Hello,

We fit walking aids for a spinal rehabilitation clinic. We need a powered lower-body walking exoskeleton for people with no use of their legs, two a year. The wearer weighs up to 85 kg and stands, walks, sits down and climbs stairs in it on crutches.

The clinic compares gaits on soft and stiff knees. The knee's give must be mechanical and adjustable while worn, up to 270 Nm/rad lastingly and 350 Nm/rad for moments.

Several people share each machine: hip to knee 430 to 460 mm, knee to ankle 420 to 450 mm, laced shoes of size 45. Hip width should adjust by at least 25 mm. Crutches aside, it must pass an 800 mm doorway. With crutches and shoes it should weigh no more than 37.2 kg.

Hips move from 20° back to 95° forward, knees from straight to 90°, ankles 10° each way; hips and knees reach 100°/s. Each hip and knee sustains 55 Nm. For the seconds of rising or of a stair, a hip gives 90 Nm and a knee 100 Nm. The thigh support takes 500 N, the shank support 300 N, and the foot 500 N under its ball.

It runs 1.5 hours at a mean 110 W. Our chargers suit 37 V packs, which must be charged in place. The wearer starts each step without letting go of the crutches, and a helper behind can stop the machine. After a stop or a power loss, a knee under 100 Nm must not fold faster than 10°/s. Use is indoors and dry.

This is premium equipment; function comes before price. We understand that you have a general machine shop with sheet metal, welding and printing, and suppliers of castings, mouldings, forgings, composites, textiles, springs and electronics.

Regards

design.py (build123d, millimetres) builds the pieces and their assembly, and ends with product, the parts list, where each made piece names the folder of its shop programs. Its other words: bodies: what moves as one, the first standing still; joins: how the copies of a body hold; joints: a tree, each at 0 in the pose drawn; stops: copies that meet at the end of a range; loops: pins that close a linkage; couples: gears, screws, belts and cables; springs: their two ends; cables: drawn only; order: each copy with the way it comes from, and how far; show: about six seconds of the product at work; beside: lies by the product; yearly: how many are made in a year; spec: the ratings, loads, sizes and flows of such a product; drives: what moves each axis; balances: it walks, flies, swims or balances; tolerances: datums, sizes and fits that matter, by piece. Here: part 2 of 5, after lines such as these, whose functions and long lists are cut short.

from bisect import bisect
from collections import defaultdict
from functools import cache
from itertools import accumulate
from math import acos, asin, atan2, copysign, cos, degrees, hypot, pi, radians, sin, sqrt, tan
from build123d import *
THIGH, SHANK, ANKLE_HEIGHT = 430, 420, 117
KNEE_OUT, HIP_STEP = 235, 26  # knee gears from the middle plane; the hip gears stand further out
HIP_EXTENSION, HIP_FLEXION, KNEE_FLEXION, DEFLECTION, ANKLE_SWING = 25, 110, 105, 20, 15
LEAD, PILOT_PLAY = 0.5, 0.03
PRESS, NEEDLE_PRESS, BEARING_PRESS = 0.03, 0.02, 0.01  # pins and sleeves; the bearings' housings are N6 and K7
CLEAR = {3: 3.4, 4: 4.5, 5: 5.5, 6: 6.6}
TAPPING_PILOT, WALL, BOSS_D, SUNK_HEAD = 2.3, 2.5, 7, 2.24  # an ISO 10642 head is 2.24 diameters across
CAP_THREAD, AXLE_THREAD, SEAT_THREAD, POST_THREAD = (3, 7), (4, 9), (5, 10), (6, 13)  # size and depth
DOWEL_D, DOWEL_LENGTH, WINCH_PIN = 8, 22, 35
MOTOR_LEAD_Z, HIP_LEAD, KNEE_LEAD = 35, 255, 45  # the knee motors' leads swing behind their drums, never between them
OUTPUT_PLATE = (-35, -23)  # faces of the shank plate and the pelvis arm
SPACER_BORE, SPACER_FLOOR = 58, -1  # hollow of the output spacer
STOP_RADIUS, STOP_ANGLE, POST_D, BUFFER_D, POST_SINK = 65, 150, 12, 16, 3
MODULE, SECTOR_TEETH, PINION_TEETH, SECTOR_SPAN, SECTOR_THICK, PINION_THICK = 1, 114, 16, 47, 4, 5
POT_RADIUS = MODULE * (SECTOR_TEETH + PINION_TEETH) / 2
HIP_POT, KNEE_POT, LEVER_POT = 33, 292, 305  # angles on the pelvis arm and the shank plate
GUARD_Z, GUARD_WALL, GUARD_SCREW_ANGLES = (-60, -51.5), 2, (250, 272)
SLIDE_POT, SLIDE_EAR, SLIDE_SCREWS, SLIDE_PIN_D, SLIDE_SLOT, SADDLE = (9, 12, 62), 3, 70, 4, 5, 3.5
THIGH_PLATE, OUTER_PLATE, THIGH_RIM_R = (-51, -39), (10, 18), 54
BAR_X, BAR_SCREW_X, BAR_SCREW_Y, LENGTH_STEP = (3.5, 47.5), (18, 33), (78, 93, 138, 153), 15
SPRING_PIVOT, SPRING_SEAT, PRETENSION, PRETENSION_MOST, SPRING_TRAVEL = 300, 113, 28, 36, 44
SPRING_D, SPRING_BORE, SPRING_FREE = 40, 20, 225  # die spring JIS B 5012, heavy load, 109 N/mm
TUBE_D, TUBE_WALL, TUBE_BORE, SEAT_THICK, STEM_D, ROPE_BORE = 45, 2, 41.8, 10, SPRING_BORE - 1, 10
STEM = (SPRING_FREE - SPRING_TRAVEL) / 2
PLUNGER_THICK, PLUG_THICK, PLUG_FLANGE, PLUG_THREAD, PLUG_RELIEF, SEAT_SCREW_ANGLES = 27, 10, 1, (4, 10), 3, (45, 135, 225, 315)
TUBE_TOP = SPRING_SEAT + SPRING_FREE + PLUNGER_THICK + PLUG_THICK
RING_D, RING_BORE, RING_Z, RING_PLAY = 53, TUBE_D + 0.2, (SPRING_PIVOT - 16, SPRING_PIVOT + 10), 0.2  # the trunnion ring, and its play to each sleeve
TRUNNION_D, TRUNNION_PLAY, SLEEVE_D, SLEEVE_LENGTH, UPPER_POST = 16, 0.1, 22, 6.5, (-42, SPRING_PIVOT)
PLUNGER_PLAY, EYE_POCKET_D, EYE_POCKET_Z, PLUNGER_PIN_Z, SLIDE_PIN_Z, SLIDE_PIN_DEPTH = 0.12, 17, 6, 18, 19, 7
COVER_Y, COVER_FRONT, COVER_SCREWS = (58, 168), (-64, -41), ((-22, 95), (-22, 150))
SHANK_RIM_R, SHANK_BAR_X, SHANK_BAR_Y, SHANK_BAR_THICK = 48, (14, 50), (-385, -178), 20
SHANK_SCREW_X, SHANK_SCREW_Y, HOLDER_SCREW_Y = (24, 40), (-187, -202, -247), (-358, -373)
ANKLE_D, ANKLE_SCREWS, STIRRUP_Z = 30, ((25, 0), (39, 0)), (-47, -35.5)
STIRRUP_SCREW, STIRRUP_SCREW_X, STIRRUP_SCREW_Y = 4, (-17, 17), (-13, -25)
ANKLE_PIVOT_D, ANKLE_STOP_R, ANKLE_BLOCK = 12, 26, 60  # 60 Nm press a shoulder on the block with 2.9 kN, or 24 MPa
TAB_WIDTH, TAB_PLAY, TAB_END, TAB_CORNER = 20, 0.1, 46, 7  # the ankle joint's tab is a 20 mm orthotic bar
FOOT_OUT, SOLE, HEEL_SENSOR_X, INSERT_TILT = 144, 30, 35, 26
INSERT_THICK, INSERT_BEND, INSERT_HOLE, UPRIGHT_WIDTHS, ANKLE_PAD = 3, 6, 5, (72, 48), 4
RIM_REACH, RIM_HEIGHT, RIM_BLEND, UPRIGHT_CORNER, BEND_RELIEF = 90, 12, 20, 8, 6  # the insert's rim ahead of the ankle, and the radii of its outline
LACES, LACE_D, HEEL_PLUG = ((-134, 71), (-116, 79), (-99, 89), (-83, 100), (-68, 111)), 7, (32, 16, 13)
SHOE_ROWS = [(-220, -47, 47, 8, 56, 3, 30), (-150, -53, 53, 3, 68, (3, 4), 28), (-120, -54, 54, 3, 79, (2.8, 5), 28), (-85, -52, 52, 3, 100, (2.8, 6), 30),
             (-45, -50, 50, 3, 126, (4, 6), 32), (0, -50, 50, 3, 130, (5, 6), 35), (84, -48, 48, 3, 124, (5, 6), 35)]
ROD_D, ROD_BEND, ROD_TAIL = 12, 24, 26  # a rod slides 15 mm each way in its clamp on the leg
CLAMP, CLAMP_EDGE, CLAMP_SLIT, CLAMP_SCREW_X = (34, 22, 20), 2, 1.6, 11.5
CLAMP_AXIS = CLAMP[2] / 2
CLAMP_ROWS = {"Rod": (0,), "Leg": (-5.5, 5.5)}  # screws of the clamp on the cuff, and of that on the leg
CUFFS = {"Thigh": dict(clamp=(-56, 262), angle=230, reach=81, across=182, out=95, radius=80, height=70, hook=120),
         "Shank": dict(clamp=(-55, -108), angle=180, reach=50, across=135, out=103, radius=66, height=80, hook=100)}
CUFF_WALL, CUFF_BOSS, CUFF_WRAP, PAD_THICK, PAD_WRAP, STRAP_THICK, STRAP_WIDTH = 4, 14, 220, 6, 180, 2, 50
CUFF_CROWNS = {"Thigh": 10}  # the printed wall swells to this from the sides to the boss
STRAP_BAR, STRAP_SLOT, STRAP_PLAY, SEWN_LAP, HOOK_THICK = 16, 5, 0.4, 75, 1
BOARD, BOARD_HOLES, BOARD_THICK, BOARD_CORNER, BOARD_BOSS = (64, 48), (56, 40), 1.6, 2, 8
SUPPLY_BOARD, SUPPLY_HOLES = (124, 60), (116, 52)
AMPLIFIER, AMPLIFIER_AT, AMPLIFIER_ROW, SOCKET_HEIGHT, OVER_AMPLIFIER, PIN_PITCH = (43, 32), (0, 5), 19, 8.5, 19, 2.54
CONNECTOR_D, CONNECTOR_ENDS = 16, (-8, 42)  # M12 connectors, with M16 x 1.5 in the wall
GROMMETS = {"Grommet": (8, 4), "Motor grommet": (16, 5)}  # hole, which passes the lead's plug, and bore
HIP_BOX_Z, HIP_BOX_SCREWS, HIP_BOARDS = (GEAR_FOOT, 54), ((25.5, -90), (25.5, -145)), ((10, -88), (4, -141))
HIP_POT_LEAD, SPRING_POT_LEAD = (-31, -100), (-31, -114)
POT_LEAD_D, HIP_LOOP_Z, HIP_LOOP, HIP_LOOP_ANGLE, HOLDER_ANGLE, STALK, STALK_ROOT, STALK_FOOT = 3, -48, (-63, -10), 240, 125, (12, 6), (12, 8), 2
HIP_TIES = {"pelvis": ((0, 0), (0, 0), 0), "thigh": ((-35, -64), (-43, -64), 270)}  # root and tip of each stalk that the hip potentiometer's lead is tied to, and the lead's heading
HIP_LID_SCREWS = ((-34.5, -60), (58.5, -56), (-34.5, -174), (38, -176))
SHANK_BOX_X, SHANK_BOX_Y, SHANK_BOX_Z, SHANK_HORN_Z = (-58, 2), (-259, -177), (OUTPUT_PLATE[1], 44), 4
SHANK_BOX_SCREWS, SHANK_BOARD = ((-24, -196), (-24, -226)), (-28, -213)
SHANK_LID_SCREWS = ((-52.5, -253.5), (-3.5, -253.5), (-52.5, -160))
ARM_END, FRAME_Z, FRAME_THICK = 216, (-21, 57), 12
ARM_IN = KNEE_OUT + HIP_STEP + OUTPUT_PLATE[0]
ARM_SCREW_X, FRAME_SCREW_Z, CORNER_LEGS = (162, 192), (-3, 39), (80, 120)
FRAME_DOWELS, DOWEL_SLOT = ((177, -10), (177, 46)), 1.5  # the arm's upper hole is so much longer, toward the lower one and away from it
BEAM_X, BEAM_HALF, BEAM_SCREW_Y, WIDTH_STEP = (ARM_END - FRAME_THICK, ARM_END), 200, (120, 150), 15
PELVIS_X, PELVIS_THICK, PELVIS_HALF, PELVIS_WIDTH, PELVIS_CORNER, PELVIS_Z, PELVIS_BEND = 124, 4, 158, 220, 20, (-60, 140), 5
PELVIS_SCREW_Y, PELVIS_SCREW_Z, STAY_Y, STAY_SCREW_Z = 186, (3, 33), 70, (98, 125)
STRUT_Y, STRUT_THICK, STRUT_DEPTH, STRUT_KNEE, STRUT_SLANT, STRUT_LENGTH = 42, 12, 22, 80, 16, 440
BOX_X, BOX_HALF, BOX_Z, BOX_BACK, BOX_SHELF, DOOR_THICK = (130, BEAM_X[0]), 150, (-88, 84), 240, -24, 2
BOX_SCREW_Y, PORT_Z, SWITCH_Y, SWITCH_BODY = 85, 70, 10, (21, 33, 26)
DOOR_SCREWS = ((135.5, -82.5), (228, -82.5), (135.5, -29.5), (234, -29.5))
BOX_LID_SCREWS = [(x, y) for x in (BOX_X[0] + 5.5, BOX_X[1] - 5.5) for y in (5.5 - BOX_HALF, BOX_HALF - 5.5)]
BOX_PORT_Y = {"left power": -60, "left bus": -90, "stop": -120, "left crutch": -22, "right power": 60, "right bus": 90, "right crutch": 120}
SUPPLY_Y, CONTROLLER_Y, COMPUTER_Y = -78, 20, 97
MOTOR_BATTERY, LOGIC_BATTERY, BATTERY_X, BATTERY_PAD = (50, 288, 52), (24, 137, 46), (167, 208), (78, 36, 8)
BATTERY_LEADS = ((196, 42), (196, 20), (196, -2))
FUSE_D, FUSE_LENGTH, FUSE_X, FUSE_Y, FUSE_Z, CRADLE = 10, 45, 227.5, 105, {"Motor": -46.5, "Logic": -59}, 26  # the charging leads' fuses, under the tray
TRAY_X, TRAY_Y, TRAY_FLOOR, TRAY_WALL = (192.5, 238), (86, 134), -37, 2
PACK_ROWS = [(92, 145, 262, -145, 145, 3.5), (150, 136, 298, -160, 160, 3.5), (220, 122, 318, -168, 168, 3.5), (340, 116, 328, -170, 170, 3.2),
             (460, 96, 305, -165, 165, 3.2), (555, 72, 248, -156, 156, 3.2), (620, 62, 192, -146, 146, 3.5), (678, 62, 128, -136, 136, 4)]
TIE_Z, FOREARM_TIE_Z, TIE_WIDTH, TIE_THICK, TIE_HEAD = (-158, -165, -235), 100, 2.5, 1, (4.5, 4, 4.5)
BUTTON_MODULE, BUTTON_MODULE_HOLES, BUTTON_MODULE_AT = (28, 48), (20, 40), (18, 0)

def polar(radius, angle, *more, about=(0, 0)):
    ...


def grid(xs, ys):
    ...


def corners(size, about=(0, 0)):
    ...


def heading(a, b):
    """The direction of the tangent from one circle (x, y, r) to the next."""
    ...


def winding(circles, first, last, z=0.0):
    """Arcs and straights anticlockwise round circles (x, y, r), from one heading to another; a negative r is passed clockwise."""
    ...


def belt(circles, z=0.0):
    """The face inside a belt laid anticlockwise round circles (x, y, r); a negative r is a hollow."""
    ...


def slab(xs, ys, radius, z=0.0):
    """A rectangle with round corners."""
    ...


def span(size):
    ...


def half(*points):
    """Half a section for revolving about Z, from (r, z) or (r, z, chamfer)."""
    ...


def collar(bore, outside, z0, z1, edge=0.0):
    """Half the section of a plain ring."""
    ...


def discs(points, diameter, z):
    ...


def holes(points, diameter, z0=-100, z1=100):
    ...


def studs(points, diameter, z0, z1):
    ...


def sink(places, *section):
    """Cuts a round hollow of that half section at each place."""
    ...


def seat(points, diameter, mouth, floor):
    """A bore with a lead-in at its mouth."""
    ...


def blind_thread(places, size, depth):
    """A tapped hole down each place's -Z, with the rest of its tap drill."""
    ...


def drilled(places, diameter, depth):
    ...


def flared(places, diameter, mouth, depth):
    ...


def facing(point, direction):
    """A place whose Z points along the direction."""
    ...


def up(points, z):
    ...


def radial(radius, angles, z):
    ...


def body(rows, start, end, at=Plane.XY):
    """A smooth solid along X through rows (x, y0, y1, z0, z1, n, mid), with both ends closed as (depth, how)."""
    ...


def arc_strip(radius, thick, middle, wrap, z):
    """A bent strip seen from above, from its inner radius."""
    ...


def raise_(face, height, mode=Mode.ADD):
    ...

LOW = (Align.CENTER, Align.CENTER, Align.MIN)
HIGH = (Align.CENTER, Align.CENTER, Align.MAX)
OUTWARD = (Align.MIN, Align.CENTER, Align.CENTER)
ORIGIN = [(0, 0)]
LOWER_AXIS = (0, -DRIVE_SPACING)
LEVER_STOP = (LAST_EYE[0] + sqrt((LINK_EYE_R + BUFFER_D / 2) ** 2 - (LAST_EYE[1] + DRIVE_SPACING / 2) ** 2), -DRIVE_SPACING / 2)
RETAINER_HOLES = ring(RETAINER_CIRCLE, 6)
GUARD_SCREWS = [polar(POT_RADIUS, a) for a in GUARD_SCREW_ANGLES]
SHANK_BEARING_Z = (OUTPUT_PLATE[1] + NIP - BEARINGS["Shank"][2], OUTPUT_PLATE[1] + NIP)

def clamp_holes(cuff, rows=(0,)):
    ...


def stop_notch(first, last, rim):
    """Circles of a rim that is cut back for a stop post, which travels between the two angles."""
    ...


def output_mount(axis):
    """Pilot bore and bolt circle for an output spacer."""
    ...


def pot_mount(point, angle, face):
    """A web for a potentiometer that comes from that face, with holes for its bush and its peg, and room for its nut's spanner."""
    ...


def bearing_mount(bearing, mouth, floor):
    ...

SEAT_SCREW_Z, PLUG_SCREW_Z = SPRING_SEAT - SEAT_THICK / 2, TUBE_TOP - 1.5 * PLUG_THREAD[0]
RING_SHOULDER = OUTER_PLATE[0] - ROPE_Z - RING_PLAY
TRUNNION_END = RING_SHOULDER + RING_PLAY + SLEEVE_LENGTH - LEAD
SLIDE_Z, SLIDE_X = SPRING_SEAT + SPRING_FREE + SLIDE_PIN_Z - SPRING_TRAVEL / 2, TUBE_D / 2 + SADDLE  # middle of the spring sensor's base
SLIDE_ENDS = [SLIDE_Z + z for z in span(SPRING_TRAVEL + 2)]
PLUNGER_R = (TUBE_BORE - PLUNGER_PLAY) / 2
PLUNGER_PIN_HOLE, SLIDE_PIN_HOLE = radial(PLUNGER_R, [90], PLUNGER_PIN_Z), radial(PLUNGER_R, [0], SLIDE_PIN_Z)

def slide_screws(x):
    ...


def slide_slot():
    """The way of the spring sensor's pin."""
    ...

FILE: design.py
def make_trunnion_ring():
    """The cartridge swings on its two trunnions, so that the spring reaches up past the pivot. The spring sensor's foot lies on a flat"""
    with BuildPart() as piece:
        with BuildSketch(Plane.XY.offset(RING_Z[0])):
            Circle(RING_D / 2)
            Rectangle(2 * SLIDE_X, 2 * RING_SHOULDER, mode=Mode.INTERSECT)
        extrude(amount=RING_Z[1] - RING_Z[0])
        with Locations(Location((0, 0, SPRING_PIVOT), (90, 0, 0))):
            Cylinder((TRUNNION_D - TRUNNION_PLAY) / 2, 2 * TRUNNION_END)
        chamfer([piece.edges().sort_by(Axis.Y)[end] for end in (0, -1)], LEAD)
        seat(ORIGIN, RING_BORE, *RING_Z)
        drilled(slide_screws(SLIDE_X)[:1], CLEAR[3], 2 * SADDLE)
    return piece.part


def make_pivot_sleeve():
    """Pressed into each thigh plate, and greased for its trunnion."""
    with BuildPart() as piece:
        revolve(collar(TRUNNION_D, SLEEVE_D, -SLEEVE_LENGTH, 0, 0.4), Axis.Z)
    return piece.part


def make_spring_seat():
    """Its stem centres the spring, and meets the plunger's at the full travel."""
    with BuildPart() as piece:
        r, foot = PLUNGER_R, SPRING_SEAT - SEAT_THICK
        revolve(half((ROPE_BORE / 2, foot, 1), (r, foot, LEAD), (r, SPRING_SEAT, LEAD), (STEM_D / 2, SPRING_SEAT), (STEM_D / 2, SPRING_SEAT + STEM, 1), (ROPE_BORE / 2, SPRING_SEAT + STEM)), Axis.Z)
        blind_thread(radial(r, SEAT_SCREW_ANGLES, SEAT_SCREW_Z), *SEAT_THREAD)
    return piece.part


def make_spring_plunger():
    """The rope's eye hangs on a pin across its pocket. It meets the tube's plug when the spring is free."""
    with BuildPart() as piece:
        bore, stem, pocket = ROPE_BORE / 2, STEM_D / 2, EYE_POCKET_D / 2
        revolve(half((bore, -STEM, 1), (stem, -STEM, 1), (stem, 0), (PLUNGER_R, 0, LEAD), (PLUNGER_R, PLUNGER_THICK, LEAD), (pocket, PLUNGER_THICK), (pocket, EYE_POCKET_Z), (bore, EYE_POCKET_Z - 0.6 * (pocket - bore))), Axis.Z)
        drilled(PLUNGER_PIN_HOLE, DOWEL_D - PRESS, 2 * PLUNGER_R + 1)
        drilled(SLIDE_PIN_HOLE, SLIDE_PIN_D, PLUNGER_R)
    return piece.part


def make_sensor_saddle():
    """Gives the spring sensor a flat seat on the tube, above the trunnion ring"""
    with BuildPart() as piece:
        with Locations((SLIDE_X, 0, SLIDE_Z)):
            Box(2 * SADDLE, SLIDE_POT[1], SLIDE_SCREWS + 8, align=(Align.MAX, Align.CENTER, Align.CENTER))
        split(bisect_by=Plane.XY.offset(SLIDE_ENDS[0]), keep=Keep.TOP)
        holes(ORIGIN, TUBE_D, SPRING_SEAT, TUBE_TOP)
        drilled(slide_screws(SLIDE_X), CLEAR[3], 2 * SADDLE)
        slide_slot()
    return piece.part


def make_spring_sensor():
    """Slide potentiometer, which reads the plunger and so the spring's force; its screws take 0.3 Nm"""
    with BuildPart() as piece:
        with Locations((SLIDE_X, 0, SLIDE_Z)):
            Box(*SLIDE_POT, align=OUTWARD)
            Box(SLIDE_EAR, SLIDE_POT[1], SLIDE_SCREWS + 8, align=OUTWARD)
            Box(6, SLIDE_SLOT + 0.1, SLIDE_POT[2] - 4, align=OUTWARD, mode=Mode.SUBTRACT)
        drilled(slide_screws(SLIDE_X + SLIDE_EAR), CLEAR[3], SLIDE_EAR)
    return piece.part


def make_spring_sensor_slider():
    """With the pin that stands in the plunger's rim."""
    with BuildPart() as piece:
        with Locations((SLIDE_X + 0.5, 0, 0)):
            Box(5.45, SLIDE_SLOT, 8, align=OUTWARD)
        with Locations(radial(PLUNGER_R - SLIDE_PIN_DEPTH, [0], 0)):
            Cylinder((SLIDE_PIN_D - PILOT_PLAY) / 2, SLIDE_X + 1 - PLUNGER_R + SLIDE_PIN_DEPTH, align=LOW)
    return piece.part


def make_knee_spring():
    with BuildPart() as piece:
        revolve(collar(SPRING_BORE, SPRING_D, 0, SPRING_FREE - PRETENSION), Axis.Z)
    return piece.part


def make_tube_plug():
    """Stops the plunger when the spring is free, or if the rope breaks."""
    with BuildPart() as piece:
        face, top = TUBE_TOP - PLUG_THICK, TUBE_TOP + PLUG_FLANGE
        revolve(half((0, face), (PLUNGER_R, face, LEAD), (PLUNGER_R, TUBE_TOP), (TUBE_D / 2, TUBE_TOP), (TUBE_D / 2, top, 0.3), (0, top)), Axis.Z)
        blind_thread(radial(PLUNGER_R, SEAT_SCREW_ANGLES, PLUG_SCREW_Z), *PLUG_THREAD)
        r = CLEAR[3] / 2
        sink(slide_screws(PLUNGER_R)[1:], (0, 1), (r, 1), (r, 0.6 * r - PLUG_RELIEF), (0, -PLUG_RELIEF))  # room for the tip of the sensor's screw
    return piece.part


def make_spring_cover():
    """Guards the rollers and the swinging cartridge from the front."""
    with BuildPart() as piece:
        z0, z1 = THIGH_PLATE[1], OUTER_PLATE[1]
        plan = lambda wall, back, z: Face(Wire.make_polygon([(back, COVER_Y[0], z), (back, COVER_Y[1], z), *((x - wall, y, z) for x, y in zip(COVER_FRONT[::-1], COVER_Y[::-1]))]))
        raise_(plan(WALL, 1, z1), WALL)
        raise_(plan(WALL, COVER_FRONT[1] + 9, z0 - WALL), z1 - z0 + WALL)
        raise_(plan(0, 1, z0), z1 - z0, Mode.SUBTRACT)
        chamfer(piece.edges().group_by(Axis.Z)[-1], 1)
        holes(COVER_SCREWS, CLEAR[3], z1, z1 + WALL)
    return piece.part


def hip_box_outline(inset, z):
    return belt([(x, y, r - inset) for x, y, r in ((-35, -55, 5), (-32, -173, 8), (36, -173, 10), (48, -115, 18), (59, -50, 6), (0, 0, -57))], z)


def board_bosses(centre, z0, z1, size=BOARD_HOLES):
    """Four bosses for a board's screws, rising from z0."""
    studs(corners(size, centre), BOSS_D, z0, z1)
    holes(corners(size, centre), TAPPING_PILOT, z1, z0 + copysign(1, z0 - z1))


HIP_BOX_SLOPE = degrees(atan2(58, 12) - asin(8 / hypot(58, 12)))  # of the wall that tapers toward the bar
HIP_PORTS = {"power in": facing((*polar(34, HIP_BOX_SLOPE, about=polar(10, HIP_BOX_SLOPE - 90, about=(36, -173))), 38), polar(1, HIP_BOX_SLOPE - 90, 0)), "bus in": facing((-40, -85, 38), (-1, 0, 0)),
              "power out": facing((-40, -118, 38), (-1, 0, 0)), "bus out": facing((-40, -151, 38), (-1, 0, 0))}


TIE_PLACES = {body: Location(Plane((*tip, HIP_LOOP_Z), x_dir=(0, 0, 1), z_dir=polar(1, angle, 0))) for body, (_, tip, angle) in HIP_TIES.items()}  # Z along the lead, X toward the stalk
TIE_BAR = ((POT_LEAD_D + STALK[1]) / 2, 0)


def lead_stalk(body, floor):
    """Holds the hip potentiometer's lead clear of the pelvis arm. It ends in a round bar, with an eye behind it for the tie."""
    root, tip, angle = HIP_TIES[body]
    ends = ((root, floor, STALK_ROOT), (tip, HIP_LOOP_Z + TIE_BAR[0] + STALK[1], STALK), (tip, HIP_LOOP_Z + TIE_BAR[0], STALK))
    loft([Pos(*at, z) * Rot(0, 0, angle) * Face.make_rect(*size) for at, z, size in ends], ruled=True)
    bar = TIE_PLACES[body] * Pos(*TIE_BAR)
    with Locations(bar):
        Cylinder(STALK[1] / 2, STALK[0])
    add(bar * Solid.revolve(collar(STALK[1], STALK[1] + 5 * TIE_THICK, *span(TIE_WIDTH + 1)), 360, Axis.Z), mode=Mode.SUBTRACT)


def make_lead_holder():
    """Stands on the floor of the hip's output spacer, and holds the potentiometer's lead on the hip axis"""
    with BuildPart() as piece:
        foot = SPACER_FLOOR - STALK_FOOT
        revolve(half((0, foot), ((SPACER_BORE - LEAD) / 2, foot), ((SPACER_BORE - LEAD) / 2, SPACER_FLOOR, LEAD), (0, SPACER_FLOOR)), Axis.Z)
        lead_stalk("pelvis", foot)
    return piece.part


def make_hip_housing():
    """From the hip axis: holds the leg's controller and the hip's amplifier."""
    with BuildPart() as piece:
        z0, z1 = HIP_BOX_Z
        raise_(hip_box_outline(0, z0), z1 - z0)
        raise_(slab((-4, 55), (-208, -170), 5, z0), 14)  # collar over the bar
        with Locations(facing((55, -184, z0 + 7), (1, 0, 0))):
            Cylinder(6, 10, align=LOW)  # its lug
        raise_(hip_box_outline(WALL, z0 + WALL), z1 - z0, Mode.SUBTRACT)
        studs(HIP_LID_SCREWS, BOSS_D + 1, z0, z1)
        holes(HIP_LID_SCREWS, TAPPING_PILOT, z1 - 10, z1)
        for centre in HIP_BOARDS:
            board_bosses(centre, z0 + WALL, z0 + WALL + BOARD_BOSS)
        holes(HIP_BOX_SCREWS, CLEAR[4])
        drilled(HIP_PORTS.values(), CONNECTOR_D + 0.3, WALL + 1)
        drilled([facing(polar(56, HIP_LEAD, MOTOR_LEAD_Z), polar(-1, HIP_LEAD, 0))], GROMMETS["Motor grommet"][0], 6)
        holes([HIP_POT_LEAD, SPRING_POT_LEAD], GROMMETS["Grommet"][0], z0, z0 + WALL)
        lead_stalk("thigh", z0)
    return piece.part


def make_hip_lid():
    with BuildPart() as piece:
        raise_(hip_box_outline(0, HIP_BOX_Z[1]), WALL)
        holes(HIP_LID_SCREWS, CLEAR[3])
        raise_(slab((12, 28), (-113, -101), 1, HIP_BOX_Z[1] + WALL - 1), 1, Mode.SUBTRACT)  # sunk panel
    return piece.part


# ---------------------------------------------------------------- shank and foot

KNEE_POT_AT, LEVER_POT_AT = polar(POT_RADIUS, KNEE_POT), polar(POT_RADIUS, LEVER_POT, about=LOWER_AXIS)


def make_shank_plate():
    """Knee bearing, output of the lever drive, the lever's stop, both potentiometers; its rows of threads set the shank's length."""
    with BuildPart() as piece:
        (upper, lower), back = sorted(clamp_holes("Shank"), key=lambda p: -p[1]), SHANK_BAR_X[1] - 8
        raise_(belt([*stop_notch(STOP_ANGLE - KNEE_FLEXION, STOP_ANGLE, SHANK_RIM_R), (-60, -45, -28), (upper[0] - 3, upper[1], 9), (lower[0] - 3, lower[1], 9), (-50, -143, -15),
                     (-26, -230, 8), (22, -278, 8), (back, -278, 8), (62, -190, -12), (*LEVER_POT_AT, 16), (60, -118, -12), (62, -10, -14)], OUTPUT_PLATE[0]), OUTPUT_PLATE[1] - OUTPUT_PLATE[0])
        raise_(slab((-14, 12), (-232, -168), 10, OUTPUT_PLATE[0]), OUTPUT_PLATE[1] - OUTPUT_PLATE[0], Mode.SUBTRACT)
        bearing_mount("Shank", OUTPUT_PLATE[1], SHANK_BEARING_Z[0])
        holes(RETAINER_HOLES + GUARD_SCREWS, 3)
        seat([LEVER_STOP], POST_D - PRESS, *OUTPUT_PLATE[::-1])
        output_mount(LOWER_AXIS)
        pot_mount(KNEE_POT_AT, KNEE_POT, OUTPUT_PLATE[1])
        pot_mount(LEVER_POT_AT, LEVER_POT, OUTPUT_PLATE[0])
        holes(grid(SHANK_SCREW_X, [SHANK_SCREW_Y[0] - k * LENGTH_STEP for k in range(7)]), 5)
        holes(clamp_holes("Shank", CLAMP_ROWS["Leg"]), 5)
        holes(SHANK_BOX_SCREWS, 4)
    return piece.part


def make_knee_guard():
    """Keeps the wearer's trouser leg and the looms out of the knee sensor's gears"""
    wheel, pinion = (MODULE * (teeth + 2) / 2 + 1.5 for teeth in (SECTOR_TEETH, PINION_TEETH))
    with BuildPart() as piece:
        z0, z1 = GUARD_Z
        raise_(belt([(0, 0, wheel + GUARD_WALL), *((*p, 7) for p in GUARD_SCREWS), (*KNEE_POT_AT, pinion + GUARD_WALL)], z0), z1 - z0)
        chamfer(piece.edges().group_by(Axis.Z)[0], 1)
        holes(ORIGIN, 2 * wheel, z0 + GUARD_WALL, z1)
        holes([KNEE_POT_AT], 2 * pinion, z0 + GUARD_WALL, z1)
        studs(GUARD_SCREWS, 10.5, z0 + GUARD_WALL, OUTPUT_PLATE[0])
        holes(GUARD_SCREWS, CLEAR[3])
        holes(GUARD_SCREWS, 6.5, z0, OUTPUT_PLATE[0] - WALL)
    return piece.part


def make_shank_bar():
    """Hollowed from the inner side between its two groups of screws."""
    with BuildPart() as piece:
        z = OUTPUT_PLATE[1]
        raise_(slab(SHANK_BAR_X, SHANK_BAR_Y, 3, z), SHANK_BAR_THICK)
        raise_(slab((SHANK_BAR_X[0] + 4, SHANK_BAR_X[1] - 4), (HOLDER_SCREW_Y[0] + 10, SHANK_SCREW_Y[2] - 10), 7, z), SHANK_BAR_THICK - 4, Mode.SUBTRACT)
        screws = grid(SHANK_SCREW_X, SHANK_SCREW_Y + HOLDER_SCREW_Y)
        holes(screws, CLEAR[5])
        holes(screws, 10, z + SHANK_BAR_THICK - 5, z + SHANK_BAR_THICK)
    return piece.part


def make_ankle_holder():
    """From the ankle axis: a block that butts on the shank bar's end, and a tongue behind the bar that forks round the joint's tab."""
    with BuildPart() as piece:
        (z0, z1), joint, top = OUTPUT_PLATE, SHANK_BAR_Y[0] + SHANK, HOLDER_SCREW_Y[0] + SHANK + 4
        front, back, jaw = SHANK_BAR_X[0] + 4, SHANK_BAR_X[1] - 4, TAB_WIDTH / 2 + 4
        fork = [(TAB_END - TAB_CORNER, way * ((TAB_WIDTH + TAB_PLAY) / 2 - TAB_CORNER), -TAB_CORNER) for way in (1, -1)]
        raise_(belt([(back, top, 4), (front, top, 4), (front, jaw, 4), *fork, (front, -jaw, 4), (back, -jaw, 4)], z0), z1 - z0)
        raise_(belt([(back, joint - 4, 4), (6, joint - 4, 4), (-2, 21, 3), (0, 0, -ANKLE_D / 2 - 1), (front, -jaw, 4), (back, -20, 4)], z1), SHANK_BAR_THICK)
        holes(grid(SHANK_SCREW_X, [y + SHANK for y in HOLDER_SCREW_Y]), 5)
        holes(ANKLE_SCREWS, CLEAR[5])
        holes(ANKLE_SCREWS, 10, z1 + SHANK_BAR_THICK - 5, z1 + SHANK_BAR_THICK)
    return piece.part


STIRRUP_SCREWS = grid(STIRRUP_SCREW_X, STIRRUP_SCREW_Y)


def make_ankle_head():
    """Fixed half of the orthotic joint: a 20 mm tab, the pivot, and the block that ends its swing."""
    with BuildPart() as piece:
        (z0, z1), end, hub = OUTPUT_PLATE, STIRRUP_Z[0] + 0.3, ANKLE_D / 2 + 0.2
        studs(ORIGIN, ANKLE_D, z0, z1 + 10)
        chamfer(piece.edges().sort_by(Axis.Z)[-1], 2)
        raise_(slab((0, TAB_END - 0.2), span(TAB_WIDTH), TAB_CORNER, z0), z1 - z0)
        raise_(arc_strip(ANKLE_PIVOT_D, ANKLE_STOP_R - ANKLE_PIVOT_D, 90, ANKLE_BLOCK, z0), z1 - z0)
        raise_(arc_strip(hub, ANKLE_STOP_R - hub, 90, ANKLE_BLOCK, end), z0 - end)
        studs(ORIGIN, ANKLE_PIVOT_D, end, z1 + 12)
        studs(ORIGIN, ANKLE_PIVOT_D + 6, end, STIRRUP_Z[0] + 2)
        holes(ANKLE_SCREWS, 5)
    return piece.part

def make_ankle_stirrup():
    """One of its shoulders meets the head's block with its whole face at each end of the swing."""
    with BuildPart() as piece:
        z0, z1 = STIRRUP_Z
        raise_(belt([(0, 0, ANKLE_STOP_R), *((*p, 6) for p in STIRRUP_SCREWS[2:])], z0), z1 - z0)
        raise_(arc_strip(ANKLE_D / 2, ANKLE_STOP_R, 90, ANKLE_BLOCK + 2 * ANKLE_SWING, z0), z1 - z0, Mode.SUBTRACT)
        studs(ORIGIN, ANKLE_D, z1, OUTPUT_PLATE[0] - 0.05)
        holes(ORIGIN, ANKLE_PIVOT_D + 0.05)
        holes(ORIGIN, ANKLE_PIVOT_D + 6.4, z0, z0 + 2.05)
        holes(STIRRUP_SCREWS, STIRRUP_SCREW)
    return piece.part


UPRIGHT_Y = FOOT_OUT - KNEE_OUT - STIRRUP_Z[0]  # outer face of the left insert's upright, from the middle of the shoe
INSERT_EDGE, UPRIGHT_FOOT = UPRIGHT_Y + INSERT_BEND + INSERT_THICK, SOLE + INSERT_BEND + INSERT_THICK  # the bend's axis
UPRIGHT_HOLES = [(x, ANKLE_HEIGHT + y - UPRIGHT_FOOT) for x, y in STIRRUP_SCREWS]
BEND_ENDS = (-RIM_REACH, UPRIGHT_WIDTHS[0] / 2)


def upright_outline():
    """Side view of an insert's upright, from the top of its bend. Its low rim runs forward along the foot's edge and stiffens the sole"""
    (x0, x1), (x3, x2), top = span(UPRIGHT_WIDTHS[0]), span(UPRIGHT_WIDTHS[1]), UPRIGHT_HOLES[0][1] + 9
    radii = {(RIM_REACH, RIM_HEIGHT): UPRIGHT_CORNER, (x1, RIM_HEIGHT): RIM_BLEND, (x2, top): UPRIGHT_CORNER, (x3, top): UPRIGHT_CORNER}
    face = Face(Wire.make_polygon([(x0, 0), (RIM_REACH, 0), *radii]))
    for corner, radius in radii.items():
        face = face.fillet_2d(radius, face.vertices().sort_by_distance(corner)[:1])
    return face


def insole_outline(z=0.0):
    """With a round relief at each end of the bend"""
    beyond = lambda distance: [(x + way * distance, INSERT_EDGE, z) for x, way in zip(BEND_ENDS, (-1, 1))]
    face = (belt([(38, INSERT_EDGE + 32, 32), (-120, 4, 36), (-120, INSERT_EDGE + 30, 30)], z) - discs(beyond(BEND_RELIEF), 2 * BEND_RELIEF, z)).face()
    return face.fillet_2d(INSERT_THICK, [face.vertices().sort_by_distance(corner)[0] for corner in beyond(2 * BEND_RELIEF)])


UPRIGHT_INSIDE = Location(Plane((0, UPRIGHT_Y + INSERT_THICK, UPRIGHT_FOOT), x_dir=(-1, 0, 0), z_dir=(0, 1, 0)))


def make_shoe_insert():
    """On the floor under the ankle, z up."""
    with BuildPart() as piece:
        raise_(insole_outline(SOLE), INSERT_THICK)
        extrude(Plane.YZ * Pos(INSERT_EDGE, UPRIGHT_FOOT) * arc_strip(INSERT_BEND, INSERT_THICK, 225, 90, BEND_ENDS[0]), amount=BEND_ENDS[1] - BEND_ENDS[0], dir=(1, 0, 0))
        extrude(UPRIGHT_INSIDE * upright_outline(), amount=INSERT_THICK, dir=(0, -1, 0))
        flared([UPRIGHT_INSIDE * spot for spot in up(UPRIGHT_HOLES, 0)], INSERT_HOLE, SUNK_HEAD * STIRRUP_SCREW, INSERT_THICK)
    return piece.part


def make_shoe_insert_right():
    with BuildPart() as piece:
        add(make_shoe_insert())
        mirror(about=Plane.XZ, mode=Mode.REPLACE)
    return piece.part


def make_ankle_pad():
    """Lines the upright and its rim, and covers the screws' flush heads"""
    with BuildPart() as piece:
        raise_(upright_outline(), ANKLE_PAD)
    return piece.part


def make_heel_plug():
    """Plug and socket, mated, with their latch."""
    with BuildPart() as piece:
        Box(*HEEL_PLUG, align=LOW)
        chamfer(piece.edges().filter_by(Axis.X), 1)
        with Locations((0, 0, HEEL_PLUG[2])):
            Box(14, 5, 2, align=LOW)
    return piece.part


def make_heel_sensor():
    """Force-sensitive film with a 9.5 mm spot, and its tail."""
    with BuildPart() as piece:
        studs(ORIGIN, 14, 0, 0.2)
        raise_(slab((-60, 0), span(8), 1), 0.2)
    return piece.part


def make_shoe():
    with BuildPart() as piece:
        add(body(SHOE_ROWS, (48, "z"), (44, "z")))
        add(body([(-224, -50, 50, 11, 28, 5), (-150, -57, 57, 1, 24, 7), (-110, -57, 57, -1, 24, 8), (-40, -50, 50, -1, 28, 8), (10, -52, 52, -1, 32, 8), (94, -50, 50, -1, 33, 7)], (48, "z"), (46, "z")))  # sole
        split(bisect_by=Plane.XY, keep=Keep.TOP)
        holes(grid((-160, -135, -110), (-58, 58)) + grid((15, 42), (-53.5, 53.5)), 6, 0, 22)  # flex grooves
        with Locations([Location((x, 0, z), (90, 0, 0)) for x, z in LACES]):
            Cylinder(LACE_D / 2, 36)
        with Locations([Location((LACES[2][0] - 4, side * 27, LACES[2][1] + 2), (0, -20, 0)) for side in (-1, 1)]):
            Torus(13, 2)  # bow
        lining = [(x + 4 * (x < -200) - 4 * (x > 50), y0 + 4, y1 - 4, z0, z1 - 5, n, mid) for x, y0, y1, z0, z1, n, mid in SHOE_ROWS]
        add(body(lining, (44, "z"), (40, "z")).split(Plane.XY.offset(SOLE)), mode=Mode.SUBTRACT)
        extrude(Plane.XZ * belt([(-36, 150, 12), (4, 112, 36), (44, 112, 16), (75, 125, 10), (75, 160, 10)]), amount=70, both=True, mode=Mode.SUBTRACT)  # collar
    return piece.part


def shank_box_outline(inset, z):
    """With the horn that follows the lower drum."""
    (x0, x1), (y0, y1) = SHANK_BOX_X, SHANK_BOX_Y
    return belt([(x, y, r - inset) for x, y, r in ((x0 + 4, y0 + 4, 4), (x1 - 4, y0 + 4, 4), (x1 - 4, y1 - 1, 4), (*LOWER_AXIS, -58), (x0 + 3, -141, 3))], z)


SHANK_PORTS = {name: facing((x, SHANK_BOX_Y[0], 11.5), (0, -1, 0)) for name, x in (("power", -40), ("bus", -16))}  # between the two amplifiers
SHANK_MOTOR_HOLES = [facing((SHANK_BOX_X[1], y, z), (1, 0, 0)) for y, z in ((-213, 12), (-193, 21))]
SHANK_SENSOR_HOLES = [facing((SHANK_BOX_X[1], y, z), (1, 0, 0)) for y, z in ((-189, 4), (-231, 10), (-243, 10))]


def make_shank_box():
    """Holds the amplifiers of both knee motors, one on its floor and one under its lid."""
    with BuildPart() as piece:
        (x0, x1), (y0, y1), (z0, z1) = SHANK_BOX_X, SHANK_BOX_Y, SHANK_BOX_Z
        raise_(slab(SHANK_BOX_X, SHANK_BOX_Y, 4, z0), SHANK_HORN_Z - z0)
        raise_(shank_box_outline(0, SHANK_HORN_Z), z1 - SHANK_HORN_Z)
        raise_(slab((x0 + WALL, x1 - WALL), (y0 + WALL, y1 - WALL), 4 - WALL, z0 + WALL), SHANK_HORN_Z - z0, Mode.SUBTRACT)
        raise_(shank_box_outline(WALL, SHANK_HORN_Z + WALL), z1 - SHANK_HORN_Z, Mode.SUBTRACT)
        studs(SHANK_LID_SCREWS, BOSS_D + 1, z1 - 14, z1)
        holes(SHANK_LID_SCREWS, TAPPING_PILOT, z1 - 10, z1)
        board_bosses(SHANK_BOARD, z0 + WALL, z0 + WALL + BOARD_BOSS, BOARD_HOLES[::-1])
        holes(SHANK_BOX_SCREWS, CLEAR[4])
        drilled(SHANK_PORTS.values(), CONNECTOR_D + 0.3, WALL + 1)
        drilled(SHANK_MOTOR_HOLES, GROMMETS["Motor grommet"][0], WALL + 1)
        drilled(SHANK_SENSOR_HOLES, GROMMETS["Grommet"][0], WALL + 1)
    return piece.part


def make_shank_lid():
    with BuildPart() as piece:
        z = SHANK_BOX_Z[1]
        raise_(shank_box_outline(0, z), WALL)
        chamfer(piece.edges().group_by(Axis.Z)[-1], 0.8)
        board_bosses(SHANK_BOARD, z, z - BOARD_BOSS, BOARD_HOLES[::-1])
        holes(SHANK_LID_SCREWS, CLEAR[3])
    return piece.part


# ---------------------------------------------------------------- cuffs


def clamp_screws(clamp):
    return grid((-CLAMP_SCREW_X, CLAMP_SCREW_X), CLAMP_ROWS[clamp])


def make_clamp(clamp):
    """Slit block on z = 0 for a rod along Y; the screws across the slit draw it shut."""
    with BuildPart() as piece:
        Box(*CLAMP, align=LOW)
        fillet(piece.edges().filter_by(Axis.Y), CLAMP_EDGE)
        with Locations(Location((0, 0, CLAMP_AXIS), (90, 0, 0))):
            Cylinder(ROD_D / 2, CLAMP[1], mode=Mode.SUBTRACT)
        with Locations((CLAMP[0] / 4, 0, CLAMP_AXIS)):
            Box(CLAMP[0] / 2, CLAMP[1], CLAMP_SLIT, mode=Mode.SUBTRACT)
        holes(clamp_screws(clamp), CLEAR[5])
    return piece.part


def make_cuff_rod(cuff):
    """From its clamp on the leg along X, then inward along Y."""
    reach, across = CUFFS[cuff]["reach"], CUFFS[cuff]["across"]
    with BuildPart() as piece:
        with BuildLine():
            FilletPolyline((-ROD_TAIL, 0), (reach, 0), (reach, across), radius=ROD_BEND)
        with BuildSketch(Plane.YZ.offset(-ROD_TAIL)):
            Circle(ROD_D / 2)
        sweep()
        chamfer(piece.faces().filter_by(GeomType.PLANE).edges(), LEAD)
    return piece.part


def cuff_inserts(cuff):
    return [facing((-CUFFS[cuff]["radius"] - CUFF_BOSS, 0, z), (-1, 0, 0)) for z in (-CLAMP_SCREW_X, CLAMP_SCREW_X)]


CUFF_END = 180 - CUFF_WRAP / 2


def slot_angle(cuff, beyond):
    """The angle of a place that lies so far beyond the bar at the shell's end."""
    return CUFF_END + degrees((STRAP_BAR + beyond) / (CUFFS[cuff]["radius"] + CUFF_WALL / 2))


def strap_circles(cuff):
    """What the strap's middle runs round: sewn lap, outer bar, back of the leg, inner bar, hook lap."""
    middle, fold = CUFFS[cuff]["radius"] + CUFF_WALL / 2, (CUFF_WALL + STRAP_THICK) / 2 + STRAP_PLAY
    edge, back = slot_angle(cuff, STRAP_THICK / 2 - fold), middle - fold - 0.1
    return [(0, 0, STRAP_THICK + STRAP_PLAY - back), polar(middle, -edge, fold), polar(middle, -CUFF_END, fold), (0, 0, back),
            polar(middle, edge, -fold), polar(middle, CUFF_END, -fold), (0, 0, -back - STRAP_THICK - HOOK_THICK)]


def hook_span(cuff):
    """The middle angle and the wrap of the hook tape."""
    *_, bar, lap = strap_circles(cuff)
    wrap = degrees(CUFFS[cuff]["hook"] / -lap[2])
    return heading(bar, lap) + 90 - wrap / 2, wrap


def strap_line(cuff, aside=0.0, z=0.0):
    """The strap's middle, or a line so far to its right, from the sewn end to the hook end."""
    circles, (middle, wrap) = strap_circles(cuff), hook_span(cuff)
    sewn = heading(*circles[2:4]) - 180 + degrees(SEWN_LAP / circles[3][2])
    return winding([(x, y, r + aside) for x, y, r in circles], sewn, middle - wrap / 2 - 90, z)


def make_hook_tape(cuff):
    """Sewn on the strap's free end. The fold halves the pull, so that 500 N on the thigh shear it with 21 kPa"""
    with BuildPart() as piece:
        raise_(arc_strip(strap_circles(cuff)[3][2] + STRAP_THICK / 2, HOOK_THICK, *hook_span(cuff), -STRAP_WIDTH / 2), STRAP_WIDTH)
    return piece.part


def make_cuff(cuff):
    """Front shell round Z, with the clamp's boss and a slot for the strap at each end."""
    radius, height, slot = CUFFS[cuff]["radius"], CUFFS[cuff]["height"], STRAP_WIDTH + 2
    with BuildPart() as piece:
        raise_(arc_strip(radius, CUFF_WALL, 180, CUFF_WRAP, -height / 2), height)
        fillet([e for e in piece.edges().filter_by(GeomType.LINE) if e.length < CUFF_WALL + 1], 9)
        near, far = slot_angle(cuff, 0), slot_angle(cuff, STRAP_SLOT)
        raise_([arc_strip(radius - 1, CUFF_WALL + 2, side * (near + far) / 2, far - near, -slot / 2) for side in (-1, 1)], slot, Mode.SUBTRACT)
        fillet(piece.edges(Select.LAST).filter_by(Axis.Z), CUFF_WALL / 2 - 0.1)
        if cuff in CUFF_CROWNS:
            crown = Edge.make_three_point_arc(*(polar(radius + wall, angle, -height / 2) for wall, angle in ((CUFF_WALL, 90), (CUFF_CROWNS[cuff], 180), (CUFF_WALL, 270))))
            raise_(Face(Wire([crown, Edge.make_line(crown @ 1, crown @ 0)])), height)
        extrude(Plane.YZ.offset(-radius - CUFF_BOSS) * slab(span(CLAMP[1] + 6), span(CLAMP[0] + 8), 4), amount=CUFF_BOSS - 0.5 + 2, dir=(1, 0, 0))
        holes(ORIGIN, 2 * radius)
        drilled(cuff_inserts(cuff), 6, 12)
    return piece.part


def make_cuff_pad(cuff):
    radius, height = CUFFS[cuff]["radius"], CUFFS[cuff]["height"] + 6
    with BuildPart() as piece:
        raise_(arc_strip(radius - PAD_THICK, PAD_THICK, 180, PAD_WRAP, -height / 2), height)
    return piece.part


def make_cuff_strap(cuff):
    """Loop-faced webbing behind the leg, folded back through both slots: box-stitched to itself at the outer one, closed by its hook tape at the inner one."""
    with BuildPart() as piece:
        left, right = (strap_line(cuff, aside, -STRAP_WIDTH / 2) for aside in span(STRAP_THICK))
        ends = [Edge.make_line(left[0] @ 0, right[0] @ 0), Edge.make_line(left[-1] @ 1, right[-1] @ 1)]
        raise_(Face(Wire(left + right + ends)), STRAP_WIDTH)
    return piece.part


# ---------------------------------------------------------------- hip frame

HIP_POT_AT = polar(POT_RADIUS, HIP_POT)


def make_pelvis_arm():
    """From the hip axis: takes the hip gear's inner ring, the stop pin and the potentiometer."""
    with BuildPart() as piece:
        low, high = FRAME_Z
        raise_(belt([(0, 0, 50), (66, low - 20, -20), (ARM_END - 4, low + 4, 4), (ARM_END - 4, high - 4, 4), (20, high - 30, 30)], OUTPUT_PLATE[0]), FRAME_THICK)
        raise_(slab((82, 140), (low + 10, high - 10), 12, OUTPUT_PLATE[0]), FRAME_THICK - 4, Mode.SUBTRACT)
        output_mount((0, 0))
        pot_mount(HIP_POT_AT, HIP_POT, OUTPUT_PLATE[0])
        seat([(STOP_RADIUS, 0)], POST_D - PRESS, OUTPUT_PLATE[1], OUTPUT_PLATE[0])
        holes(grid(ARM_SCREW_X, FRAME_SCREW_Z), CLEAR[6])
        seat(FRAME_DOWELS[:1], DOWEL_D + PILOT_PLAY, *OUTPUT_PLATE)
        with BuildSketch(Plane.XY.offset(OUTPUT_PLATE[0])), Locations(FRAME_DOWELS[1]):
            SlotCenterToCenter(DOWEL_SLOT, DOWEL_D + PILOT_PLAY, rotation=90)
        extrude(amount=FRAME_THICK, mode=Mode.SUBTRACT)
        chamfer(piece.edges(Select.LAST).group_by(Axis.Z)[0], LEAD)
    return piece.part


FRAME_MID, FRAME_HEIGHT = sum(FRAME_Z) / 2, FRAME_Z[1] - FRAME_Z[0]
CORNER_AT = (ARM_END + FRAME_THICK, -ARM_IN, FRAME_MID)
CORNER_THREADS = [facing((x - CORNER_AT[0], 0, z - FRAME_MID), (0, -1, 0)) for x, z in grid(ARM_SCREW_X, FRAME_SCREW_Z)]
CORNER_DOWELS = [facing((x - CORNER_AT[0], 0, z - FRAME_MID), (0, -1, 0)) for x, z in FRAME_DOWELS]  # they carry the hip's torque
CORNER_HOLES = [facing((0, ARM_IN - y, z - FRAME_MID), (1, 0, 0)) for y, z in grid(BEAM_SCREW_Y, FRAME_SCREW_Z)]


def make_frame_corner():
    """A length of angle between an arm and the back beam, from its outer edge."""
    with BuildPart() as piece:
        (short, long), t = CORNER_LEGS, FRAME_THICK
        with BuildSketch():
            Polygon((0, 0), (0, long), (-t, long), (-t, t), (-short, t), (-short, 0), align=None)
        extrude(amount=FRAME_HEIGHT / 2, both=True)
        drilled(CORNER_THREADS, 6, t)
        drilled(CORNER_DOWELS, DOWEL_D - PRESS, t)
        drilled(CORNER_HOLES, CLEAR[6], t)
    return piece.part


def across_frame(x, ys, zs, way=1):
    """Places on both sides of the middle plane, facing backward or forward."""
    return [facing((x, side * y, z), (way, 0, 0)) for side in (-1, 1) for y, z in grid(ys, zs)]


BEAM_THREADS = across_frame(BEAM_X[1], [BEAM_SCREW_Y[0] + k * WIDTH_STEP for k in range(4)], FRAME_SCREW_Z)
BEAM_STRUT_THREADS = across_frame(BEAM_X[1], [STRUT_Y], FRAME_SCREW_Z)
BEAM_PLATE_THREADS = across_frame(BEAM_X[1], [PELVIS_SCREW_Y], PELVIS_SCREW_Z)
BEAM_BOX_HOLES = across_frame(BEAM_X[1], [BOX_SCREW_Y], FRAME_SCREW_Z)


def make_back_beam():
    """Its rows of threads set the width of the hips."""
    with BuildPart() as piece:
        with Locations((sum(BEAM_X) / 2, 0, FRAME_MID)):
            Box(FRAME_THICK, 2 * BEAM_HALF, FRAME_HEIGHT)
        drilled(BEAM_THREADS + BEAM_STRUT_THREADS, 6, FRAME_THICK)
        drilled(BEAM_PLATE_THREADS, 5, FRAME_THICK)
        drilled(BEAM_BOX_HOLES, CLEAR[5], FRAME_THICK)
    return piece.part


STRUT_FOOT = Rot(0, 0, -STRUT_SLANT)
STRUT_HOLES = [STRUT_FOOT * facing((STRUT_DEPTH, z - STRUT_KNEE, 0), (1, 0, 0)) for z in FRAME_SCREW_Z]
STRUT_PLACES = [Pos(BEAM_X[1], y, STRUT_KNEE) * Rot(90, 0, 0) * Rot(0, 0, STRUT_SLANT) for y in (-STRUT_Y, STRUT_Y)]


def make_back_strut():
    """Leads the hip drives' torque from the beam up through the rucksack to the shoulder straps"""
    foot = lambda x, y, r: (*tuple((STRUT_FOOT * Pos(x, y)).position)[:2], r)
    with BuildPart() as piece:
        end = FRAME_Z[0] - STRUT_KNEE + 3
        raise_(belt([foot(3, end, 3), foot(STRUT_DEPTH - 3, end, 3), foot(STRUT_DEPTH - 20, 20, 20), (5, STRUT_LENGTH, 5), foot(-20, -3, -20)], -STRUT_THICK / 2), STRUT_THICK)
        drilled(STRUT_HOLES, CLEAR[6], STRUT_DEPTH + 1)
    return piece.part


PELVIS_FLANGE = BEAM_HALF - 2
STAY_HOLES = across_frame(PELVIS_X, [STAY_Y], STAY_SCREW_Z, -1)
PELVIS_HOLES = across_frame(BEAM_X[0] - PELVIS_THICK, [PELVIS_SCREW_Y], PELVIS_SCREW_Z, -1)


def make_pelvis_plate():
    """Bears on the wearer's pelvis; its two cheeks reach back to the beam."""
    with BuildPart() as piece:
        t, r, y, x = PELVIS_THICK, PELVIS_BEND, PELVIS_HALF, BEAM_X[0]
        with BuildSketch(Plane.XY.offset(FRAME_Z[0])):
            with BuildLine():
                FilletPolyline((x - t / 2, -PELVIS_FLANGE), (x - t / 2, -y - t / 2), (PELVIS_X + t / 2, -y - t / 2), (PELVIS_X + t / 2, y + t / 2), (x - t / 2, y + t / 2), (x - t / 2, PELVIS_FLANGE), radius=r + t / 2)
            trace(line_width=t)
        extrude(amount=FRAME_HEIGHT)
        extrude(Plane.YZ.offset(PELVIS_X) * slab(span(PELVIS_WIDTH), PELVIS_Z, PELVIS_CORNER), amount=t, dir=(1, 0, 0))
        drilled(STAY_HOLES + PELVIS_HOLES, CLEAR[5], t)
    return piece.part


PELVIS_PAD = ((-105, 105), (PELVIS_Z[0] + 2, 16))


def make_pelvis_pad():
    with BuildPart() as piece:
        raise_(slab(*PELVIS_PAD, 18), 10)
    return piece.part


BRACE_SCREWS = across_frame(PELVIS_X - 2, [STAY_Y], STAY_SCREW_Z, -1)


def make_torso_brace():
    """Textile belt, tall at the back, with its buckle in front."""
    with BuildPart() as piece:
        loop = lambda inset: belt([(x, y, r - inset) for x, y, r in ((PELVIS_X - 62, -112, 62), (PELVIS_X - 62, 112, 62), (-50, 66, 104), (-50, -66, 104))], -20)
        raise_(loop(0), 170)
        raise_(loop(6), 170, Mode.SUBTRACT)
        extrude(Plane.XZ * Face(Wire.make_polygon([(-170, -12), (-40, 5), (60, 20), (130, 20), (130, 140), (90, 140), (-40, 72), (-170, 36)])), amount=200, both=True, mode=Mode.INTERSECT)
        extrude(Plane.YZ.offset(-152) * slab((-62, -8), (-6, 38), 6), amount=9, dir=(-1, 0, 0))
        drilled(BRACE_SCREWS, CLEAR[5], 3)
        drilled([p * Pos(0, 0, 4) for p in BRACE_SCREWS], 12, 4)  # the heads lie under the padding's face
    return piece.part


BOX_MID = sum(BOX_X) / 2
BOARDS_X, BAY_FLOOR, LOGIC_Y = BOX_MID - 2, BOX_Z[0] + WALL, (MOTOR_BATTERY[1] - LOGIC_BATTERY[1]) / 2
BOX_PORTS = {name: facing((BOX_X[1], y, PORT_Z), (1, 0, 0)) for name, y in BOX_PORT_Y.items()}
BOX_INSERTS = across_frame(BOX_X[1], [BOX_SCREW_Y], FRAME_SCREW_Z)
COMPUTER, COMPUTER_HOLES = (56, 76), (48, 68)
MAIN_SWITCH = facing((BOX_X[1], SWITCH_Y, PORT_Z), (1, 0, 0))
CHARGING_PORT = facing((BOX_MID, BOX_HALF, PORT_Z), (0, 1, 0))


def battery_bay(inset):
    """Side view of the lower compartment, which reaches back under the beam."""
    return belt([(x, z, 5 - inset) for x, z in ((BOX_X[0] + 5, BOX_Z[0] + 5), (BOX_BACK - 12, BOX_Z[0] + 5), (BOX_BACK - 5, BOX_SHELF - 5), (BOX_X[0] + 5, BOX_SHELF - 5))])


def make_electronics_box():
    """Boards above, under a lid; batteries below, between two doors."""
    with BuildPart() as piece:
        (x0, x1), top, deck = BOX_X, BOX_Z[1], BOX_SHELF + BOARD_BOSS
        extrude(Plane.XZ * battery_bay(0), amount=BOX_HALF, both=True)
        raise_(slab(BOX_X, span(2 * BOX_HALF), 4, BOX_SHELF - 5), top - BOX_SHELF + 5)
        extrude(Plane.XZ * battery_bay(WALL), amount=BOX_HALF, both=True, mode=Mode.SUBTRACT)
        raise_(slab((x0 + WALL, x1 - WALL), span(2 * (BOX_HALF - WALL)), 4 - WALL, BOX_SHELF), top - BOX_SHELF, Mode.SUBTRACT)
        for side in (-1, 1):
            end = Plane.XZ.offset(side * BOX_HALF)
            extrude([end * d for d in discs(DOOR_SCREWS, BOSS_D + 2, 0)], amount=14, dir=(0, side, 0))
            extrude([end * d for d in discs(DOOR_SCREWS, 4, 0)], amount=10, dir=(0, side, 0), mode=Mode.SUBTRACT)
        studs(BOX_LID_SCREWS, BOSS_D + 1, top - 14, top)
        holes(BOX_LID_SCREWS, TAPPING_PILOT, top - 10, top)
        extrude([Plane(p) * discs(ORIGIN, 13, -8)[0] for p in BOX_INSERTS], amount=7, dir=(1, 0, 0))
        drilled(BOX_INSERTS, 6, 9)
        for y, size in ((SUPPLY_Y, SUPPLY_HOLES[::-1]), (CONTROLLER_Y, BOARD_HOLES[::-1]), (COMPUTER_Y, COMPUTER_HOLES)):
            board_bosses((BOARDS_X, y), BOX_SHELF, deck, size)
        drilled([*BOX_PORTS.values(), CHARGING_PORT], CONNECTOR_D + 0.3, WALL + 1)
        extrude([Plane.XZ * belt([(BOX_MID + x, z, 1.5) for x in span(37)]) for z in range(0, 50, 10)], amount=BOX_HALF, both=True, mode=Mode.SUBTRACT)  # vents in both ends
        drilled([MAIN_SWITCH], 12.3, WALL + 1)
        holes(BATTERY_LEADS, 9, BOX_SHELF - WALL - 1, BOX_SHELF)
        for x, size in zip(BATTERY_X, (MOTOR_BATTERY, LOGIC_BATTERY)):  # rails that guide the batteries
            with Locations([(x + side * (size[0] / 2 + 1.3), 0, BAY_FLOOR - 1) for side in (-1, 1)]):
                Box(2, 270, 15, align=LOW)
            offsets, middle, length = ((-17, 17), 0, 170) if size is MOTOR_BATTERY else ((5,), 30, 40)
            with Locations([(x + offset, middle, BAY_FLOOR + size[2] + 0.2) for offset in offsets]):
                Box(2, length, BOX_SHELF - BAY_FLOOR - size[2] - 1, align=LOW)
        with Locations((BATTERY_X[1], LOGIC_Y - LOGIC_BATTERY[1] / 2 - WALL / 2, BAY_FLOOR - 1)):
            Box(LOGIC_BATTERY[0] + 2, WALL, 30, align=LOW)
        raise_(slab(TRAY_X, TRAY_Y, LEAD, TRAY_FLOOR - TRAY_WALL), TRAY_WALL)  # the tray keeps the plugs off the cells
        raise_(slab((TRAY_X[0], TRAY_X[0] + TRAY_WALL), TRAY_Y, LEAD, TRAY_FLOOR), BOX_SHELF - TRAY_FLOOR)
        cradle, front, low, high = Plane.XZ.offset(-FUSE_Y), FUSE_X - 3.5, FUSE_Z["Logic"] - 7, TRAY_FLOOR - 1  # open along its front, for the fuses' leads
        extrude(cradle * Face(Wire.make_polygon([(front, low), (FUSE_X + 6.5, low), (FUSE_X + 10, high), (front, high)])), amount=CRADLE / 2, both=True)
        extrude([cradle * d for d in discs([(FUSE_X, z + 0.2) for z in FUSE_Z.values()], FUSE_D + 0.4, 0)], amount=CRADLE / 2, both=True, mode=Mode.SUBTRACT)
    return piece.part


def make_box_lid():
    with BuildPart() as piece:
        raise_(slab(BOX_X, span(2 * BOX_HALF), 4, BOX_Z[1]), WALL)
        holes(BOX_LID_SCREWS, CLEAR[3])
        with BuildSketch(Plane.XY.offset(BOX_Z[1])), Locations((BOX_MID, 0)), GridLocations(0, 14, 1, 15):
            SlotOverall(40, 3)
        extrude(amount=WALL, mode=Mode.SUBTRACT)
    return piece.part


def make_battery_door():
    with BuildPart() as piece:
        raise_(battery_bay(0), DOOR_THICK)
        holes(DOOR_SCREWS, CLEAR[3])
    return piece.part


def make_battery_pad():
    with BuildPart() as piece:
        raise_(slab(span(BATTERY_PAD[0]), span(BATTERY_PAD[1]), 4), BATTERY_PAD[2])
    return piece.part


def make_battery(size):
    with BuildPart() as piece:
        Box(*size, align=LOW)
        fillet(piece.edges().filter_by(Axis.Y), 4)
    return piece.part


def make_battery_plug(size):
    """Plug and socket, mated."""
    with BuildPart() as piece:
        Box(*size, align=LOW)
        chamfer(piece.edges().filter_by(Axis.Y), 1)
    return piece.part


def make_charging_fuse():
    """In-line holder, whose two halves screw together round the fuse."""
    with BuildPart() as piece:
        r, (z0, z1) = FUSE_D / 2, span(FUSE_LENGTH)
        revolve(half((0, z0), (r, z0, 2), (r, -1), (r - 0.5, -1), (r - 0.5, 1), (r, 1), (r, z1, 2), (0, z1)), Axis.Z)
    return piece.part


def make_board(size, screws):
    """A bare circuit board."""
    with BuildPart() as piece:
        raise_(slab(span(size[0]), span(size[1]), BOARD_CORNER), BOARD_THICK)
        holes(corners(screws), 3.2)
    return piece.part


def make_main_computer():
    with BuildPart() as piece:
        add(make_board(COMPUTER, COMPUTER_HOLES))
        with Locations((0, 6, BOARD_THICK)):
            Box(25, 35, 5, align=LOW)
        with Locations((0, -30, BOARD_THICK)):
            Box(30, 10, 9, align=LOW)
    return piece.part


def make_button_module():
    with BuildPart() as piece:
        add(make_board(BUTTON_MODULE, BUTTON_MODULE_HOLES))
        with Locations((0, -10, BOARD_THICK)):
            Box(21, 8, 9, align=LOW)
    return piece.part


def make_amplifier():
    """ESCON Module 50/5, on its headers of 2 x 9 and 1 x 11 pins."""
    with BuildPart() as piece:
        with Locations((0, 0, SOCKET_HEIGHT)):
            Box(*AMPLIFIER, BOARD_THICK, align=LOW)
            Box(30, 20, 5.5, align=LOW)
        for x, columns, pins in ((PIN_PITCH / 2 - AMPLIFIER_ROW, 2, 9), (AMPLIFIER_ROW, 1, 11)):
            with Locations((x, 0, 0)):
                Box(columns * PIN_PITCH, pins * PIN_PITCH, SOCKET_HEIGHT, align=LOW)
    return piece.part


def make_main_switch():
    """Two-pole toggle switch with a 12 mm bush; z = 0 is the panel's outer face."""
    with BuildPart() as piece:
        with Locations((0, 0, -WALL)):
            Box(*SWITCH_BODY, align=HIGH)
        studs(ORIGIN, 12, -WALL, 8)
        studs(ORIGIN, 5, 8, 24)
    return piece.part


# ---------------------------------------------------------------- rucksack

UPRIGHT = Plane((0, 0, 0), x_dir=(0, 0, 1), z_dir=(0, 1, 0))  # rows run up z; they give x, then y
STICK_D, STICK_LENGTH = 27, 95


STAY_X, STAY_THICK = PELVIS_X + PELVIS_THICK, 6
STAY_THREADS = [facing((STAY_X, 0, z), (-1, 0, 0)) for z in STAY_SCREW_Z]


def stay_outline():
    return slab(span(25), (88, 260), 6)


def make_rucksack_stay():
    """Stands on the pelvis plate and slips in behind the rucksack's back panel"""
    with BuildPart() as piece:
        extrude(Plane.YZ.offset(STAY_X) * stay_outline(), amount=STAY_THICK, dir=(1, 0, 0))
        drilled(STAY_THREADS, 5, STAY_THICK)
    return piece.part


@cache
def pack_shape(grown=0):
    ends = {PACK_ROWS[0][0]: -grown, PACK_ROWS[-1][0]: grown}
    rows = [(z + ends.get(z, 0), x0 - grown, x1 + grown, y0 - grown, y1 + grown, n) for z, x0, x1, y0, y1, n in PACK_ROWS]
    return body(rows, (28, "flat"), (22, "flat"), UPRIGHT)
